We supply gas and heating installers and want our own half-inch ball valve, for shutting off a branch or an appliance by hand.
It will be screwed into pipe runs in houses, plant rooms and meter boxes, and the pipe will carry it.

1. Volume is 200,000 a year. Works cost, tested and packed, is to be no more than €2.80.
2. Ends to ISO 7-1: Rp 1/2 female at one end, R 1/2 male at the other. The female end must take male ends up to 15 mm long.
3. Full bore for DN 15: a straight 15 mm way when open, within 0.3 mm.
4. Pressure class PN 40 for cold water (not drinking water), and fuel gas up to 5 bar. The shell must take 60 bar without yielding. It must shut tight in both directions, from -20 to +60 °C.
5. A quarter turn, clockwise to shut, with firm stops 90 degrees apart within 2 degrees. The handle lies along the pipe when open and stays where it is left.
6. No more than 70 N at the end of the handle, at any pressure in the class.
7. Space: 80 mm over the ends, 115 mm from the turning axis to the end of the handle, and 45 mm from the pipe's axis to the highest point. Fingers need 15 mm under the handle.
8. Mass no more than 300 g.
9. The fitter must be able to refit the handle pointing the other way. With the handle off, one must still see whether the valve is open, and pressure must not be able to push anything out.
10. The handle is to be marked yellow for gas and be comfortable in a bare, cold hand.
11. We have CNC lathes and machining centres, a press shop with progressive tools, injection moulding, zinc die casting, two-die hot-forging presses, plating and coating lines, and assembly benches with leak testers. Outside suppliers cover bar, strip, castings, springs, rubber parts, fasteners and sintered plastics.

The designer's answer:

### What the line and the hand put on it

Shut at 40 bar, the line pushes the ball against one seat. On a sealing circle of 17.5 mm that is 4 N/mm² × 241 mm² = 960 N. The hand may give 70 N at about 100 mm, so every piece from handle to ball must carry 7 N m. The stem sees 40 bar on a 10 mm bore, or 314 N trying to push it out.

### How big the ball must be

When the ball is shut, its own 16 mm port lies across the pipe and must stay clear of the seats, which are 15 mm inside. Even with no sealing land this needs a ball of √(16² + 15²) = 21.9 mm. I take 25 mm, which covers each seat's bore by about 2 mm all round.

That rules out the cheapest housing, a single piece with the ball put in through the pipe thread. The thread is only 18.6 mm inside, so the bore would have to shrink.

### One joint in the housing

The housing is therefore a body with the female end and a screwed cap with the male end. A bolted joint would add screws and their tightening to every valve. A female-to-female valve with a loose nipple also loses: two 29.5 mm halves, a 6 mm hexagon and a 17.5 mm male end come to 82.5 mm, over the limit, with one more joint to leak.

The cap has an M27 × 1 thread, which the ball can pass, and draws up metal to metal on a shoulder. Anaerobic sealant seals and locks the thread.

The chamber is 25.8 mm inside and 29 mm outside. At 60 bar its 1.6 mm wall sees about 6 × 25.8 / (2 × 1.6) = 48 MPa, against a yield of roughly 200 MPa for forged CW617N brass. The outside steps up to 32.5 mm only at the joint. Kept at 32.5 mm along its whole length, the body would gain about 70 g and take the valve past 300 g.

### Tight at low pressure and at 40 bar

A ball held on bearings above and below would need a second bearing and sprung seats. At 960 N a floating ball is enough: the load spreads over 67 mm² of seat land, seen along the pipe, at 14 MPa. That PTFE bears this at 60 °C without creeping too far is not shown, and is to be tested at 40 bar. Two equal PTFE seats make it shut both ways.

Gas at low pressure does not press the ball hard, so the seats are squeezed at assembly, by about 0.1 mm each. Each stands on its outer heel, with a 0.2 mm cone behind the lip so that the lip can spring. The pocket floors are held to ±0.02 mm, the seats to ±0.025 mm and the ball to ±0.01 mm. Too little squeeze leaks, and too much makes the handle stiff.

The drive slot runs across the bore. When shut it lies along the pipe, and the ball can slide downstream on the stem's tang.

### A stem that cannot leave

A stem put in from above needs a gland to hold it. This one goes in from inside. Its 12.8 mm collar bears under a step whose opening is 11 mm, at 314 N / 34 mm² = 9 MPa, whether or not the handle is on.

Two 7.5 × 1.5 mm FKM O-rings seal it. The 7.6 mm grooves in a 10 mm bore leave 1.2 mm for the 1.5 mm cord, a 20 per cent squeeze. The two flats for the handle lie along the bore, so they show the ball's position with the handle off.

### Handle, stops and finger room

I estimate seat friction from the squeeze alone at 2.5 N m, and 4.6 N m at the tight end of the tolerances. A butterfly handle with 30 mm wings would then need about 150 N, so it has to be a lever. A flat one would leave 12 mm above the socket. A crank of 8.3 mm brings this to about 20 mm under the level part.

The lever is 2.5 mm steel strip. Two tabs bent down from its hub stop it on a lug forged on the neck, one tab for open and one for shut, which saves a stop pin. A second lug opposite serves the lever when it is fitted the other way round. A full push puts 7000 / 10.3 = 680 N on the lug.

Yellow soft PVC covers the blade, which swells near its tip to lock the cover on.

### Processes for 200,000 a year

The neck is 17.2 mm across and its top is 26.2 mm from the pipe's axis, so a body turned from bar would need 56 mm stock: about 0.9 kg for an 82 g piece. At €2.80 it has to be forged. The dies part in the plane of pipe and stem, and the octagonal socket has a corner on that plane, so all its flats release. The cap is forged along its axis. The body is nickel plated before turning, which leaves its cut faces bare; the cap stays plain brass.

Ball and stem are turned from free-cutting brass C360; the ball is then chrome plated and the stem nickel plated. The seats are turned from sintered PTFE tube, as PTFE cannot be injection moulded. The lever is S355MC from a progressive die, with a zinc-flake coat, and the PVC is moulded over it. O-rings and the thin M7 nut are bought.

### Putting it together

One seat goes into the body. The stem, with greased O-rings, enters the chamber top first, leaning 45 degrees, and is swung up into the neck. It is turned to shut so that the ball can slide on to its tang, and both are turned open. The cap follows with the second seat and sealant, screwed to its shoulder. Lever and nut go on, at 4 N m with thread lock. Each valve is then tested with air at 6 bar, open and shut.

### Check against the brief

1. Cost: not costed. Forging, the stamped lever with its own stops, and the single housing joint serve it. Before release, material, work, testing and packing must be added up against €2.80, with the stronger cap described below.
2. Ends: met. The socket is 16.3 mm deep with 13.2 mm of thread; the male thread is 14.8 mm long.
3. Bore: met by calculation, at 14.8 mm in the worst case against 14.7 mm allowed, provided the stops prove true to 2 degrees (point 5). The plays at lever and tang let the ball lag 0.8 degrees; at the loose end of their tolerances the lag is 1.6 degrees, and a stop may be 2 degrees out as well. A 15 mm port would then leave about 13.8 mm, so the ball's port is 16 mm, with no minus tolerance: over its 18.9 mm length, 3.6 degrees take 1.2 mm, which leaves 14.8 mm. The floor under the drive slot is only 0.5 mm, where a 15 mm port would leave 1.0 mm. The port's rim is rounded by only 0.2 mm, which starts the sphere at 16.5 mm, within the seats' 17.6 mm land; with 0.8 mm it would start at 17.1 mm at best and leave the open ball almost loose. Whether so small a rounding spares the seats is to be tested.
4. Shell: met by calculation, at about 48 MPa in the plain wall; three times that at the neck's opening would still be under 200 MPa. Tightness is to be tested, above all the FKM rings at -20 °C. Their squeeze may fall to about 11 per cent on one side with the stem pushed over.
5. Travel: 90 degrees as drawn, to be tested. The lug stays as forged, and 0.4 mm on it is 2 degrees. Friction holds the handle; its weight gives only about 0.02 N m.
6. Hand force: to be tested. Line pressure and the stem's O-rings add to the 4.6 N m, and the limit is 7 N m. The stem's small flats rely on the nut's clamping to share 7 N m. What is left for them, and the stress in flats, tang and lug, must be worked out before release and proved by a torque test, also with a refitted handle; whichever of them yields must be made larger.
7. Space: met, with 69.7 mm length, 100.6 mm reach and 38.9 mm height. Finger room is 19 mm at its least, where the cover starts.
8. Mass: met, at about 241 g (body 82, cap 76, ball 30, lever 31, the rest about 22).
9. Refitting, position and blow-out: met, by the second lug, the flats and the collar.
10. Marking and feel: yellow, met; comfort is to be tested.

Weak spots: the body is forged solid, so about two thirds of its brass becomes chips. The cap's spanner flats are only 5.2 mm long. No thrust washer sits on the stem's collar, so wear there remains open until a cycling test. The PTFE will bed in where the squeeze is high; the same test must show that the seats still seal gas at low pressure afterwards. The root of the male thread, 18.6 mm over a 15 mm bore, reaches 200 MPa at about 74 N m of pipe bending, so the pipe needs a clip near the valve.

On gas that last one cannot rest on a clip, which may be left out, so there the valve misses the need to be carried by its pipe. Thread and bore are fixed, so the cap needs a stronger alloy, chosen by a bending test at the moment set for DN 15 gas valves; it will cost more.

The model below still has the cap in CW617N, and it is not to be released without the stronger one.

design.py (build123d, millimetres) builds the pieces and their assembly, and ends with product, the parts list, where each made piece names the folder of its shop programs. Its other words: bodies: what moves as one, the first standing still; joins: how the copies of a body hold; joints: a tree, each at 0 in the pose drawn; holds_by: the pair that keeps a setting, or hand, or load; stops: copies that meet at the end of a range; order: each copy with the way it comes from, and how far; show: about six seconds of the product at work; stands: false if it is held, hung or bolted down; mounted: what a wall, door or bench holds; yearly: how many are made in a year; spec: the ratings, loads, sizes and flows of such a product; turn: leaves its place by turning; tolerances: datums, sizes and fits that matter, by piece.

FILE: design.py
"""Half-inch full-bore brass ball valve, female to male, standing open.

Body, end cap, ball, seat and stem have their origin at the ball's centre: x along the pipe, z up the stem.
Lever and grip have theirs on the stem's axis, at the underside of the hub.
"""
from math import cos, hypot, radians, sin, tan

from build123d import *


# Pipe ends to ISO 7-1: Rp 1/2 female, R 1/2 male
PIPE_D, PIPE_MINOR, PIPE_PITCH = 20.955, 18.631, 1.814
PIPE_TAPER, PIPE_GAUGE, FEMALE_THREAD, MALE_THREAD = 1 / 16, 8.2, 13.2, 14.8
BORE = 15
FLATS, FLATS_CORNER, FLATS_FACE = 25, 1.5, 25.6
FLATS_CHAMFER, CORNER_RISE = 30, 2  # the cone that takes the corners off spanner flats
CHAMFER = 0.5

# Forgings
DRAFT, STOCK, BLEND = 3, 1, 1.2

# Body
SOCKET_X, SHOULDER_X, STEP_X, RIM_X, JOINT_X = -29.5, -8, 4.5, 9.3, 13.2
CHAMBER_OD, STEP_OD, RIM_OD = 29, 30.6, 32.5
SHOULDER_ANGLE, STEP_RUN, SOCKET_BLEND = 55, 1.6, 0.8
PAD_X, PAD_END, PAD_Y, PAD_Z, PAD_DEPTH, PAD_DRAFT = -6.8, 4, 14.6, 6, 4, 12
PEAK_X, PEAK_Z, PEAK_LEAN = -4.5, 8.4, 42
NECK_D, NECK_TOP = 17.2, 26.2
RIB_W, RIB_X, WEB_X, WEB_Z, WEB_R = 1, -8.8, -13.5, 16.3, 3
LUG_W, LUG_H, LUG_Y, LUG_Z, LUG_EDGE = 4.4, 4, 12.4, 20.5, 0.6
SOCKET_DEPTH, RELIEF_W = 16.3, 1.6  # the thread runs out into a relief, so the longest R 1/2 pipe end (15) goes in
CHAMBER_D, CHAMBER_X, POCKET_MOUTH = 25.8, -5, -8
CAP_THREAD, CAP_PITCH, RUN_OUT = 27, 1, 0.6  # M27 x 1; it runs out in the body without a groove, under 1.8 of wall
STEM_BORE, RECESS_D, RECESS_Z, EDGE = 10, 13.4, 14.5, 0.25
LEAD_D, LEAD_ANGLE = 11, 14  # the lead-in is 2 long, and opens wider than the fitted O-rings (10.6)

# End cap
COLLAR_X, CAP_FLATS_X, MALE_X, MALE_CHAMFER, CAP_TURN = 17.5, 22.7, 40.2, 1.2, 9
SPIGOT_X, SPIGOT_CHAMFER, SPIGOT_RELIEF_D = 6.8, 0.7, 25.6

# Ball and seats
BALL_D, BALL_L, PORT_D, PORT_R = 25, 18.9, 16, 0.2  # the port is wider than the bore, as the open ball may stand 3.6 degrees off
SLOT_W, SLOT_Z, SLOT_R = 4, 8.5, 31.5
POCKET_D, POCKET_X = 21.5, 11.5
SEAT_D, SEAT_X, SEAT_CHAMFER = 21.45, 8.8, 0.2
HEEL_D, LIP_RELIEF = 19.4, 0.2  # a seat stands on its outer heel, and its lip springs back into a cone behind it
SEAT_SQUEEZE = 0.045  # each seat is drawn free, so far into both ball and pocket floor: 0.11 of preload along the pipe

# Stem
STEM_TOP, STEM_THREAD, STEM_PITCH, STEM_FLATS, STEM_CHAMFER, CENTRE_D = 36.5, 7, 1, 5, 0.7, 2
STEM_D, STEM_COLLAR_D, STEM_COLLAR_Z, STEM_EDGE = 9.95, 12.8, 12.8, 0.3
TANG_W, TANG_Z = 3.95, 9.7
RING_D, CORD = 7.5, 1.5  # O-rings 7.5 x 1.5
GROOVE_D, GROOVE_W, GROOVE_Z = 7.6, 2, (18.5, 22.5)  # they squeeze the O-rings by a fifth

# Lever
LEVER_Z, SHEET, LEVER_W = 26.5, 2.5, 14.6
HOLE_PLAY, FLATS_PLAY = 0.2, 0.05  # a shaved hole; with the tang's play, the ball lags the lever by 0.8 degrees
HUB, FLARE = 8.3, 1.8
TAB_EDGE, TAB_TAPER, TAB_R, TAB_DROP, TAB_CORNER = 9, 0.7, 2, 8, 1.25
STOP_Z = 21.9  # the tabs taper, so they meet the lug at its top, close under the hub
CRANK_ANGLE, CRANK_R, CRANK_RISE = 31, 3, 8.3
WAIST, SWELL, TIP = (-75, 5.4, 25), (-87, 8.4, 24), (-107.5, 0, 5)  # corners of the blade: x, y, radius

# Grip
GRIP_X, GRIP_WALL, GRIP_TOP, GRIP_EDGE = -23.5, 1.3, 1.6, 2.4
PIN_D, PIN_X, PIN_PITCH, PINS = 3, -93, 17, 4  # the mould's pins carry the blade from below

# Lever nut: DIN 439 M7
NUT_FLATS, NUT_H, NUT_FACE, NUT_SINK, NUT_TURN = 11, 3.5, 10.8, 0.3, 15

AXIS_Z = RIM_OD / 2
TAB_INSIDE, TAB_ROOT = HUB + TAB_R, HUB - LEVER_W / 2
TAB_STOP = LUG_W / 2 - TAB_TAPER * (LEVER_Z - TAB_R - STOP_Z) / (TAB_DROP - TAB_R)
CRANK_X = -TAB_EDGE - TAB_ROOT
CRANK_MID = CRANK_R + SHEET / 2
CRANK_SLOPE = (CRANK_RISE - 2 * CRANK_MID * (1 - cos(radians(CRANK_ANGLE)))) / sin(radians(CRANK_ANGLE))
BLADE_X = CRANK_X - 2 * CRANK_MID * sin(radians(CRANK_ANGLE)) - CRANK_SLOPE * cos(radians(CRANK_ANGLE))
COLLAR_LAND = (STEM_COLLAR_D + LEAD_D) / 4
CORNER_CUT = CORNER_RISE * tan(radians(FLATS_CHAMFER))
UPRIGHT = (Align.CENTER, Align.CENTER, Align.MIN)


def male_radius(x):
    """The crest of the R 1/2 thread."""
    return (PIPE_D + (MALE_X - PIPE_GAUGE - x) * PIPE_TAPER) / 2


def octagon():
    """Spanner flats, with a corner on top."""
    with BuildSketch() as section:
        RegularPolygon(FLATS / 2, 8, major_radius=False)
        fillet(section.vertices(), FLATS_CORNER)
    return section.sketch


def body_pad():
    """The raised flat on the side of the chamber, with its sloping peak."""
    with BuildPart() as pad:
        with BuildSketch(Plane.XZ.offset(PAD_Y)):
            Polygon((PAD_X, -PAD_Z), (PAD_END, -PAD_Z), (PAD_END, PAD_Z), (PEAK_X, PEAK_Z), (PAD_X, PAD_Z), align=None)
        extrude(amount=-PAD_DEPTH, taper=-PAD_DRAFT)
        lean = Plane((0, -PAD_Y, PAD_Z), z_dir=Vector(0, -1, 0).rotate(Axis.X, -PEAK_LEAN))
        split(bisect_by=lean, keep=Keep.BOTTOM)
    return pad.part


def body_blank():
    """The body as forged, parted in the plane of pipe and stem, with stock on its three ends."""
    end, foot = JOINT_X + 2 * STOCK, FLATS / 2 - 2
    foot_x = SHOULDER_X - (CHAMBER_OD / 2 - foot) / tan(radians(SHOULDER_ANGLE))
    with BuildPart() as blank:
        # Chamber, stepping up to the rim
        with BuildSketch() as chamber:
            Polygon((foot_x, 0), (end, 0), (end, RIM_OD / 2), (RIM_X + STEP_RUN, RIM_OD / 2), (RIM_X, STEP_OD / 2),
                    (STEP_X + STEP_RUN, STEP_OD / 2), (STEP_X, CHAMBER_OD / 2), (SHOULDER_X, CHAMBER_OD / 2), (foot_x, foot), align=None)
            fillet(chamber.vertices().filter_by_position(Axis.X, SHOULDER_X, JOINT_X), BLEND)
        revolve(axis=Axis.X)
        # Neck
        Cylinder(NECK_D / 2, NECK_TOP + 2 * STOCK, align=UPRIGHT)
        fillet(blank.edges(Select.NEW), BLEND)
        # Socket
        with BuildSketch(Plane.YZ.offset(SOCKET_X - 2 * STOCK)):
            add(octagon())
        extrude(amount=SHOULDER_X - SOCKET_X + 2 * STOCK)
        fillet(blank.edges(Select.NEW), SOCKET_BLEND)
        # Rounded web from socket to neck, and the trimmed rib up the parting line
        slope = Vector(RIB_X - WEB_X, 0, WEB_Z - FLATS / 2)
        with BuildSketch(Plane((WEB_X, 0, FLATS / 2), x_dir=(0, 1, 0), z_dir=slope)), Locations((0, -WEB_R)):
            Circle(WEB_R)
        extrude(amount=slope.length + WEB_R)
        with BuildSketch(Plane.XZ), Locations((RIB_X, FLATS / 2)):
            Rectangle(NECK_D / 2, NECK_TOP + STOCK - FLATS / 2, align=Align.MIN)
        extrude(amount=RIB_W / 2, both=True, taper=DRAFT)
        # Stop lugs: LUG_W wide where the lever's tabs meet them
        spread = TAB_INSIDE * tan(radians(DRAFT))
        with BuildSketch(Plane.XZ), Locations((0, LUG_Z)):
            RectangleRounded(LUG_W + 2 * spread, LUG_H + 2 * spread, BLEND)
        extrude(amount=LUG_Y, both=True, taper=DRAFT)
        for y in (LUG_Y, NECK_D / 2):
            level = blank.edges().filter_by_position(Axis.Z, LUG_Z - LUG_H, LUG_Z + LUG_H)
            fillet([e for e in level if abs(abs(e.center().Y) - y) < LUG_EDGE], LUG_EDGE)
        mirror(add(body_pad()), about=Plane.XZ)
    return blank.part


def make_body():
    out, floor = STOCK * 3 - SOCKET_X, SOCKET_X + SOCKET_DEPTH
    with BuildPart() as body:
        add(body_blank())
        # Turned from both ends: Rp 1/2 socket, bore, seat pocket, chamber, M27 x 1 thread
        with BuildSketch():
            Polygon((-out, 0), (out, 0), (out, out), (JOINT_X, out),
                    (JOINT_X, CAP_THREAD / 2 + EDGE), (JOINT_X - EDGE, CAP_THREAD / 2), (SPIGOT_X, CAP_THREAD / 2),
                    (SPIGOT_X - RUN_OUT, CHAMBER_D / 2), (CHAMBER_X, CHAMBER_D / 2), (POCKET_MOUTH, POCKET_D / 2), (-POCKET_X, POCKET_D / 2),
                    (-POCKET_X, BORE / 2), (floor, BORE / 2), (floor, PIPE_D / 2),
                    (SOCKET_X + CHAMFER, PIPE_D / 2), (SOCKET_X, PIPE_D / 2 + CHAMFER),
                    (SOCKET_X, FLATS_FACE / 2), (SOCKET_X + CORNER_CUT, FLATS_FACE / 2 + CORNER_RISE), (-out, out), align=None)
        revolve(axis=Axis.X, mode=Mode.SUBTRACT)
        # Stem bore, with the recess for the collar and a lead-in for the O-rings
        with BuildSketch(Plane.XZ):
            Polygon((0, 0), (RECESS_D / 2, 0), (RECESS_D / 2, RECESS_Z), (LEAD_D / 2, RECESS_Z),
                    (STEM_BORE / 2, RECESS_Z + (LEAD_D - STEM_BORE) / 2 / tan(radians(LEAD_ANGLE))), (STEM_BORE / 2, NECK_TOP - EDGE),
                    (STEM_BORE / 2 + EDGE, NECK_TOP), (NECK_D, NECK_TOP), (NECK_D, STEM_TOP), (0, STEM_TOP), align=None)
        revolve(axis=Axis.Z, mode=Mode.SUBTRACT)
    return body.part


def cap_blank():
    """The forged collar and flats of the end cap, drafted from the joint face."""
    with BuildPart() as blank:
        with BuildSketch(Plane.YZ.offset(JOINT_X - STOCK)):
            Circle(RIM_OD / 2 + STOCK * tan(radians(DRAFT)))
        extrude(amount=COLLAR_X - JOINT_X + STOCK, taper=DRAFT)
        fillet(blank.edges().sort_by(Axis.X)[-1], CHAMFER)
        with BuildSketch(Plane.YZ.offset(COLLAR_X)):
            add(octagon())
        extrude(amount=CAP_FLATS_X - COLLAR_X + STOCK, taper=DRAFT / 2)
        fillet(blank.faces().filter_by(Plane.YZ).sort_by(Axis.X)[1].inner_wires()[0].edges(), SOCKET_BLEND)
    return blank.part


def make_cap():
    relief_x, tip_x = JOINT_X - RELIEF_W, MALE_X - MALE_CHAMFER
    with BuildPart() as cap:
        add(cap_blank())
        # Turned: M27 x 1 spigot, seat pocket, bore, R 1/2 thread
        with BuildSketch():
            Polygon((SPIGOT_X, POCKET_D / 2 + CHAMFER), (SPIGOT_X + CHAMFER, POCKET_D / 2), (POCKET_X, POCKET_D / 2), (POCKET_X, BORE / 2),
                    (MALE_X - CHAMFER, BORE / 2), (MALE_X, BORE / 2 + CHAMFER), (MALE_X, male_radius(tip_x) - MALE_CHAMFER),
                    (tip_x, male_radius(tip_x)), (CAP_FLATS_X, male_radius(CAP_FLATS_X)), (CAP_FLATS_X, FLATS_FACE / 2),
                    (CAP_FLATS_X - CORNER_CUT, FLATS_FACE / 2 + CORNER_RISE), (COLLAR_X, RIM_OD), (JOINT_X, RIM_OD),
                    (JOINT_X, SPIGOT_RELIEF_D / 2), (relief_x, SPIGOT_RELIEF_D / 2), (relief_x, CAP_THREAD / 2),
                    (SPIGOT_X + SPIGOT_CHAMFER, CAP_THREAD / 2), (SPIGOT_X, CAP_THREAD / 2 - SPIGOT_CHAMFER), align=None)
        turned = revolve(axis=Axis.X, mode=Mode.PRIVATE)
        with Locations((SPIGOT_X, 0, 0)):
            Cylinder(CAP_THREAD / 2 + STOCK, JOINT_X - SPIGOT_X, rotation=(0, 90, 0), align=UPRIGHT)
            Cylinder(PIPE_D / 2 + STOCK, MALE_X - SPIGOT_X, rotation=(0, 90, 0), align=UPRIGHT)
        add(turned, mode=Mode.INTERSECT)
    return cap.part


def make_ball():
    with BuildPart() as ball:
        with BuildSketch() as section:
            Circle(BALL_D / 2)
            with Locations((0, PORT_D / 2)):
                Rectangle(BALL_L, BALL_D, align=(Align.CENTER, Align.MIN), mode=Mode.INTERSECT)
            fillet(section.vertices().group_by(Axis.Y)[1], PORT_R)
        revolve(axis=Axis.X)
        # The drive slot runs across the bore, so that the shut ball floats along the pipe
        with Locations((0, 0, SLOT_Z + SLOT_R)):
            Cylinder(SLOT_R, SLOT_W, rotation=(0, 90, 0), mode=Mode.SUBTRACT)
    return ball.part


def make_seat():
    back = POCKET_X + SEAT_SQUEEZE
    with BuildPart() as seat:
        with BuildSketch() as section:
            Polygon((SEAT_X, BORE / 2), (back - LIP_RELIEF, BORE / 2), (back, HEEL_D / 2), (back, SEAT_D / 2), (SEAT_X, SEAT_D / 2), align=None)
            chamfer(section.vertices().group_by(Axis.Y)[-1], SEAT_CHAMFER)
            Circle(BALL_D / 2 - SEAT_SQUEEZE, mode=Mode.SUBTRACT)
        revolve(axis=Axis.X)
    return seat.part


def make_stem():
    r, collar = STEM_D / 2, STEM_COLLAR_D / 2
    with BuildPart() as stem:
        with BuildSketch(Plane.XZ):
            Polygon((0, TANG_Z), (collar - STEM_EDGE, TANG_Z), (collar, TANG_Z + STEM_EDGE), (collar, RECESS_Z), (r, RECESS_Z),
                    (r, LEVER_Z - STEM_EDGE), (r - STEM_EDGE, LEVER_Z), (STEM_THREAD / 2, LEVER_Z),
                    (STEM_THREAD / 2, STEM_TOP - STEM_CHAMFER), (STEM_THREAD / 2 - STEM_CHAMFER, STEM_TOP),
                    (CENTRE_D / 2, STEM_TOP), (0, STEM_TOP - CENTRE_D / 2), align=None)
            with Locations([(GROOVE_D / 2, z) for z in GROOVE_Z]):
                Rectangle(r, GROOVE_W, align=(Align.MIN, Align.CENTER), mode=Mode.SUBTRACT)
        revolve(axis=Axis.Z)
        # Flats for the lever, along the bore
        with Locations((0, 0, LEVER_Z)), GridLocations(0, STEM_FLATS + STEM_D, 1, 2):
            Box(STEM_D, STEM_D, STEM_TOP, align=UPRIGHT, mode=Mode.SUBTRACT)
        # Tang for the ball, across the bore and as long as the collar is wide
        with GridLocations(TANG_W + STEM_D, 0, 2, 1):
            Box(STEM_D, STEM_COLLAR_D, STEM_COLLAR_Z, align=UPRIGHT, mode=Mode.SUBTRACT)
    return stem.part


def blade_outline():
    """The level part of the lever: it tapers to a waist and swells into an oval tip."""
    side = [(BLADE_X, LEVER_W / 2), WAIST[:2], SWELL[:2]]
    with BuildSketch() as blade:
        Polygon(*side, TIP[:2], *[(x, -y) for x, y in reversed(side)], align=None)
        for x, _, radius in (WAIST, SWELL, TIP):
            fillet(blade.vertices().filter_by_position(Axis.X, x - 0.01, x + 0.01), radius)
    return blade.sketch


def crank_path():
    """The middle of the sheet, from the blade down to the hub."""
    with BuildLine(Plane.XZ) as path:
        upper = JernArc((BLADE_X, CRANK_RISE + SHEET / 2), (1, 0), CRANK_MID, -CRANK_ANGLE)
        slope = PolarLine(upper @ 1, CRANK_SLOPE, -CRANK_ANGLE)
        TangentArc(slope @ 1, (CRANK_X, SHEET / 2), tangent=slope % 1)
    return path.line


def lever_tab():
    """A stop tab, bent down beside the neck; its stop edge flares into the hub through the bend."""
    with BuildPart() as tab:
        for share in (0, 0.25, 0.5, 0.75, 1):
            through_bend = Plane((0, -HUB, -TAB_R), x_dir=(1, 0, 0), z_dir=Vector(0, -1, 0).rotate(Axis.X, 90 * share))
            with BuildSketch(through_bend), Locations((-TAB_EDGE, TAB_R)):
                Rectangle(TAB_EDGE + FLARE - share * (FLARE + TAB_STOP), SHEET, align=Align.MIN)
        loft()
        with BuildSketch(Plane.XZ.offset(TAB_INSIDE)) as leg:
            Polygon((-TAB_EDGE, -TAB_R), (TAB_TAPER - TAB_EDGE, -TAB_DROP), (-TAB_STOP - TAB_TAPER, -TAB_DROP), (-TAB_STOP, -TAB_R), align=None)
            fillet(leg.vertices().group_by(Axis.Y)[0], TAB_CORNER)
        extrude(amount=SHEET)
    return tab.part


def hub_outline():
    """The flat round the stem, between the crank and the two tabs."""
    with BuildSketch() as hub:
        with BuildLine():
            rim = RadiusArc((FLARE, -HUB), (HUB, -FLARE), -hypot(HUB, FLARE))
            side = Polyline(rim @ 1, (HUB, TAB_EDGE), (0, LEVER_W / 2), (CRANK_X, LEVER_W / 2), (CRANK_X, -LEVER_W / 2))
            root = RadiusArc(side @ 1, (-TAB_EDGE, -HUB), TAB_ROOT)
            Line(root @ 1, rim @ 0)
        make_face()
    return hub.sketch


def make_lever():
    with BuildPart() as lever:
        extrude(hub_outline(), SHEET, dir=(0, 0, 1))
        with BuildSketch():
            Circle((STEM_THREAD + HOLE_PLAY) / 2)
            Rectangle(STEM_D, STEM_FLATS + FLATS_PLAY, mode=Mode.INTERSECT)
        extrude(amount=SHEET, mode=Mode.SUBTRACT)
        # The near tab stops it open; the rear one stops it shut, on the same lug
        mirror(add(lever_tab()), about=Plane((0, 0, 0), z_dir=(1, 1, 0)))
        with BuildSketch(Plane.YZ.offset(BLADE_X)), Locations((0, CRANK_RISE + SHEET / 2)):
            Rectangle(LEVER_W, SHEET)
        sweep(path=crank_path())
        with BuildSketch(Plane.XY.offset(CRANK_RISE)):
            add(blade_outline())
        extrude(amount=SHEET)
    return lever.part


def grip_outside():
    with BuildPart() as grip:
        with BuildSketch(Plane.XY.offset(CRANK_RISE - GRIP_WALL)):
            offset(blade_outline(), GRIP_WALL, kind=Kind.INTERSECTION)
        extrude(amount=GRIP_WALL + SHEET + GRIP_TOP)
        fillet([e for e in grip.edges().filter_by(Plane.XY) if e.center().X < BLADE_X], GRIP_EDGE)
        split(bisect_by=Plane.YZ.offset(BLADE_X), keep=Keep.BOTTOM)
        sweep(grip.faces().sort_by(Axis.X)[-1], crank_path())
        split(bisect_by=Plane.YZ.offset(GRIP_X), keep=Keep.BOTTOM)
        fillet(grip.faces().sort_by(Axis.X)[-1].edges(), CHAMFER)
        with BuildSketch(Plane.XY.offset(CRANK_RISE)), Locations([(PIN_X + i * PIN_PITCH, 0) for i in range(PINS)]):
            Circle(PIN_D / 2)
        extrude(amount=-GRIP_WALL, mode=Mode.SUBTRACT)
    return grip.part


def make_grip():
    with BuildPart() as grip:
        add(grip_outside())
        add(make_lever(), mode=Mode.SUBTRACT)
    return grip.part


def make_o_ring():
    with BuildPart() as ring:
        Torus((RING_D + CORD) / 2, CORD / 2)
    return ring.part


def make_nut():
    r, bore = NUT_FACE / 2, STEM_THREAD / 2
    with BuildPart() as nut:
        with BuildSketch(Plane.XZ):
            Polygon((bore + NUT_SINK, 0), (r, 0), (r + CORNER_RISE, CORNER_CUT), (r + CORNER_RISE, NUT_H - CORNER_CUT), (r, NUT_H),
                    (bore + NUT_SINK, NUT_H), (bore, NUT_H - NUT_SINK), (bore, NUT_SINK), align=None)
        revolve(axis=Axis.Z)
        with BuildSketch():
            RegularPolygon(NUT_FLATS / 2, 6, major_radius=False)
        extrude(amount=NUT_H, mode=Mode.INTERSECT)
    return nut.part


if __name__ == "__main__":
    seat, o_ring = make_seat(), make_o_ring()
    centre, hub = (0, 0, AXIS_Z), (0, 0, AXIS_Z + LEVER_Z)
    assembly = Compound(children=[
        Location(centre) * make_body(),  # Body-1
        Location(centre, (CAP_TURN, 0, 0)) * make_cap(),  # End cap-1
        Location(centre) * make_ball(),  # Ball-1
        *[Location(centre, (0, 0, turn)) * seat for turn in (180, 0)],  # Seat
        Location(centre) * make_stem(),  # Stem-1
        *[Location((0, 0, AXIS_Z + z)) * o_ring for z in GROOVE_Z],  # O-ring
        Location(hub) * make_lever(),  # Lever-1
        Location(hub) * make_grip(),  # Grip-1
        Location((0, 0, AXIS_Z + LEVER_Z + SHEET), (0, 0, NUT_TURN)) * make_nut(),  # Lever nut-1
    ])

quarter_turn = {"at": [0, 0, AXIS_Z], "axis": [0, 0, -1], "angle": 90}
product = {
    "name": "Brass ball valve 1/2 inch",
    "yearly": 200000,

    "pieces": {
        "Body": {"folder": "body", "material": "brass CW617N", "finish": "nickel", "inside": "brass", "threads": [
            {"male": False, "d": PIPE_D, "pitch": PIPE_PITCH, "from": [SOCKET_X, 0, 0], "to": [SOCKET_X + FEMALE_THREAD, 0, 0]},
            {"male": False, "d": CAP_THREAD, "pitch": CAP_PITCH, "from": [JOINT_X, 0, 0], "to": [SPIGOT_X, 0, 0]}]},
        "End cap": {"folder": "end_cap", "material": "brass CW617N", "finish": "brass", "threads": [
            {"male": True, "d": PIPE_D, "pitch": PIPE_PITCH, "from": [MALE_X, 0, 0], "to": [MALE_X - MALE_THREAD, 0, 0]},
            {"male": True, "d": CAP_THREAD, "pitch": CAP_PITCH, "from": [SPIGOT_X, 0, 0], "to": [JOINT_X - RELIEF_W, 0, 0]}]},
        "Ball": {"folder": "ball", "material": "brass C360", "finish": "chrome"},
        "Seat": {"folder": "seat", "material": "PTFE", "finish": "white plastic"},
        "Stem": {"folder": "stem", "material": "brass C360", "finish": "nickel", "threads": [
            {"male": True, "d": STEM_THREAD, "pitch": STEM_PITCH, "from": [0, 0, STEM_TOP], "to": [0, 0, LEVER_Z + 1.5 * STEM_PITCH]}]},
        # The lever is S355MC cold-forming strip with a zinc-flake coat, and its grip is plasticised PVC
        "Lever": {"folder": "lever", "material": "structural steel S355", "finish": "zinc steel"},
        "Grip": {"folder": "grip", "material": "PVC", "finish": "#fca80a plastic"},
        "O-ring": {"bought": f"ORING {RING_D}x{CORD}", "material": "rubber FKM"},
        "Lever nut": {"bought": "thin nut DIN 439 M7, with thread lock", "material": "steel", "finish": "zinc steel", "grams": 1.9, "threads": [
            {"male": False, "d": STEM_THREAD, "pitch": STEM_PITCH, "from": [0, 0, 0], "to": [0, 0, NUT_H]}]},
    },
    "bodies": {
        "housing": ["Body-1", "End cap-1", "Seat-1", "Seat-2"],
        # The ball turns with the stem, but floats on its tang, with a little backlash
        "spindle": ["Ball-1", "Stem-1", "O-ring-1", "O-ring-2", "Lever-1", "Grip-1", "Lever nut-1"],
    },
    # The cap is held by its thread; the glue is the anaerobic sealant that seals and locks this
    "joins": [["Grip-1", "Lever-1", "overmould"], ["End cap-1", "Body-1", "glue"]],
    "joints": [{"name": "shut", "type": "hinge", "on": "housing", "moves": "spindle", "at": [0, 0, AXIS_Z], "axis": [0, 0, -1],
                "range": [0, 90], "holds_by": ["Seat-1", "Ball-1"]}],  # both seats grip the ball alike
    "stops": [{"joint": "shut", "at": angle, "between": ["Lever-1", "Body-1"]} for angle in (0, 90)],
    "order": [
        {"put": ["Body-1"]},
        {"put": ["Seat-1"], "from": [1, 0, 0], "travel": 30},
        {"group": "stem", "steps": [{"put": ["Stem-1"]}, {"put": ["O-ring-1", "O-ring-2"], "from": [0, 0, 1], "travel": 22}]},
        # The stem goes in top first, leaning 45 degrees, and is swung upright into the neck, 0.5 clear of the thread's crests
        {"put": ["@stem"], "path": [[0, 0, -(STEM_TOP + TANG_Z) / 2], [25, 0, 0]]},
        # It is turned to shut, the ball slides on to its tang, and both are turned open together
        {"put": ["Ball-1"], "turn": quarter_turn, "from": [1, 0, 0], "travel": 30},
        {"group": "cap", "steps": [{"put": ["End cap-1"]}, {"put": ["Seat-2"], "from": [-1, 0, 0], "travel": 10}]},
        {"put": ["@cap"], "from": [1, 0, 0], "travel": 15},  # screwed in to its shoulder
        # The grip is moulded in place on the lever and is never slid on
        {"group": "handle", "steps": [{"put": ["Lever-1"]}, {"put": ["Grip-1"], "from": [-1, 0, 0], "travel": 85}]},
        {"put": ["@handle"], "from": [0, 0, 1], "travel": 22},
        {"put": ["Lever nut-1"], "from": [0, 0, 1], "travel": 12},  # tightened to 4 N m
    ],
    "show": [{"move": {"shut": 90}, "seconds": 2}, {"move": {"shut": 90}, "seconds": 1}, {"move": {"shut": 0}, "seconds": 2}, {"move": {"shut": 0}, "seconds": 1}],
    "stands": False,
    "mounted": ["Body-1", "End cap-1"],  # the pipe carries both ends
    # Sizes hold after plating. Both pocket floors, both seats and the ball set the preload: 0.21 +/- 0.10 in all.
    # Recess, neck and the stem's shoulder set its end float: 0.3 +/- 0.1
    "tolerances": {
        "Body": {"general": "ISO 2768-mK", "datums": [[0, COLLAR_LAND, RECESS_Z], [JOINT_X, RIM_OD / 2 - 1, 0], [1 - POCKET_X, POCKET_D / 2, 0]], "features": [
            {"at": [-POCKET_X, HEEL_D / 2, 0], "place": 0.02, "ra": 0.8}, {"at": [0, 0, GROOVE_Z[0]], "size": "H7", "position": 0.05, "ra": 0.8},
            {"at": [0, COLLAR_LAND, NECK_TOP], "place": 0.05}]},
        "End cap": {"general": "ISO 2768-mK", "datums": [[JOINT_X, RIM_OD / 2 - 1, 0], [POCKET_X - 1, POCKET_D / 2, 0]], "features": [
            {"at": [POCKET_X, HEEL_D / 2, 0], "place": 0.02, "ra": 0.8}]},
        "Ball": {"general": "ISO 2768-fH", "datums": [[BALL_L / 2, PORT_D / 2 + 0.05, 0], [0, PORT_D / 2, 0]], "features": [
            {"at": [0, PORT_D / 2, 0], "size": "H11"},
            *[{"at": [side * SLOT_W / 2, 0, TANG_Z + 1], "place": 0.01} for side in (-1, 1)]],
            "sphere": {"d": BALL_D, "size": [-0.01, 0.01], "roundness": 0.005, "ra": 0.4}},
        "Seat": {"general": "ISO 2768-fH", "datums": [[POCKET_X + SEAT_SQUEEZE, HEEL_D / 2 + 0.4, 0], [POCKET_X - 1, SEAT_D / 2, 0]], "features": [
            {"at": [SEAT_X, HEEL_D / 2, 0], "place": 0.02}, {"at": [POCKET_X - 1, SEAT_D / 2, 0], "size": "h9"}],
            "sphere": {"d": BALL_D - 2 * SEAT_SQUEEZE, "place": 0.025, "ra": 0.8}},  # from the heel, over a gauge ball
        "Stem": {"general": "ISO 2768-fH", "datums": [[0, COLLAR_LAND, RECESS_Z], [STEM_D / 2, 0, LEVER_Z - 1]], "features": [
            {"at": [STEM_D / 2, 0, LEVER_Z - 1], "size": "h8", "ra": 0.8}, {"at": [STEM_THREAD / 2 + 0.5, 0, LEVER_Z], "place": 0.05},
            *[{"at": [GROOVE_D / 2, 0, z], "size": "h9", "ra": 0.8} for z in GROOVE_Z],
            *[{"at": [side * TANG_W / 2, 0, TANG_Z + 1], "place": 0.01} for side in (-1, 1)],
            *[{"at": [0, side * STEM_FLATS / 2, LEVER_Z + 1], "place": 0.01} for side in (-1, 1)]]},
        "Lever": {"general": "ISO 2768-mK", "datums": [[STEM_THREAD / 2 + 0.5, 0, 0]], "features": [
            {"at": [0, side * (STEM_FLATS + FLATS_PLAY) / 2, SHEET / 2], "place": 0.015} for side in (-1, 1)]},
    },
    "spec": {
        "size": [None, RIM_OD, None], "grams": 241, "celsius": [-20, 60],
        "mates": [["Body-1", "Rp1/2"], ["End cap-1", "R1/2"]],
        "loads": [{"in": "Body-1", "bar": 40}, {"joint": "shut", "newtons": 70}],
        "flows": [{"of": "gas", "bar": 5, "in": [SOCKET_X + 2, 0, AXIS_Z], "out": [MALE_X - 2, 0, AXIS_Z],
                   "open": {"shut": 0}, "shut": {"shut": 90}, "bore": BORE}],
    },
}
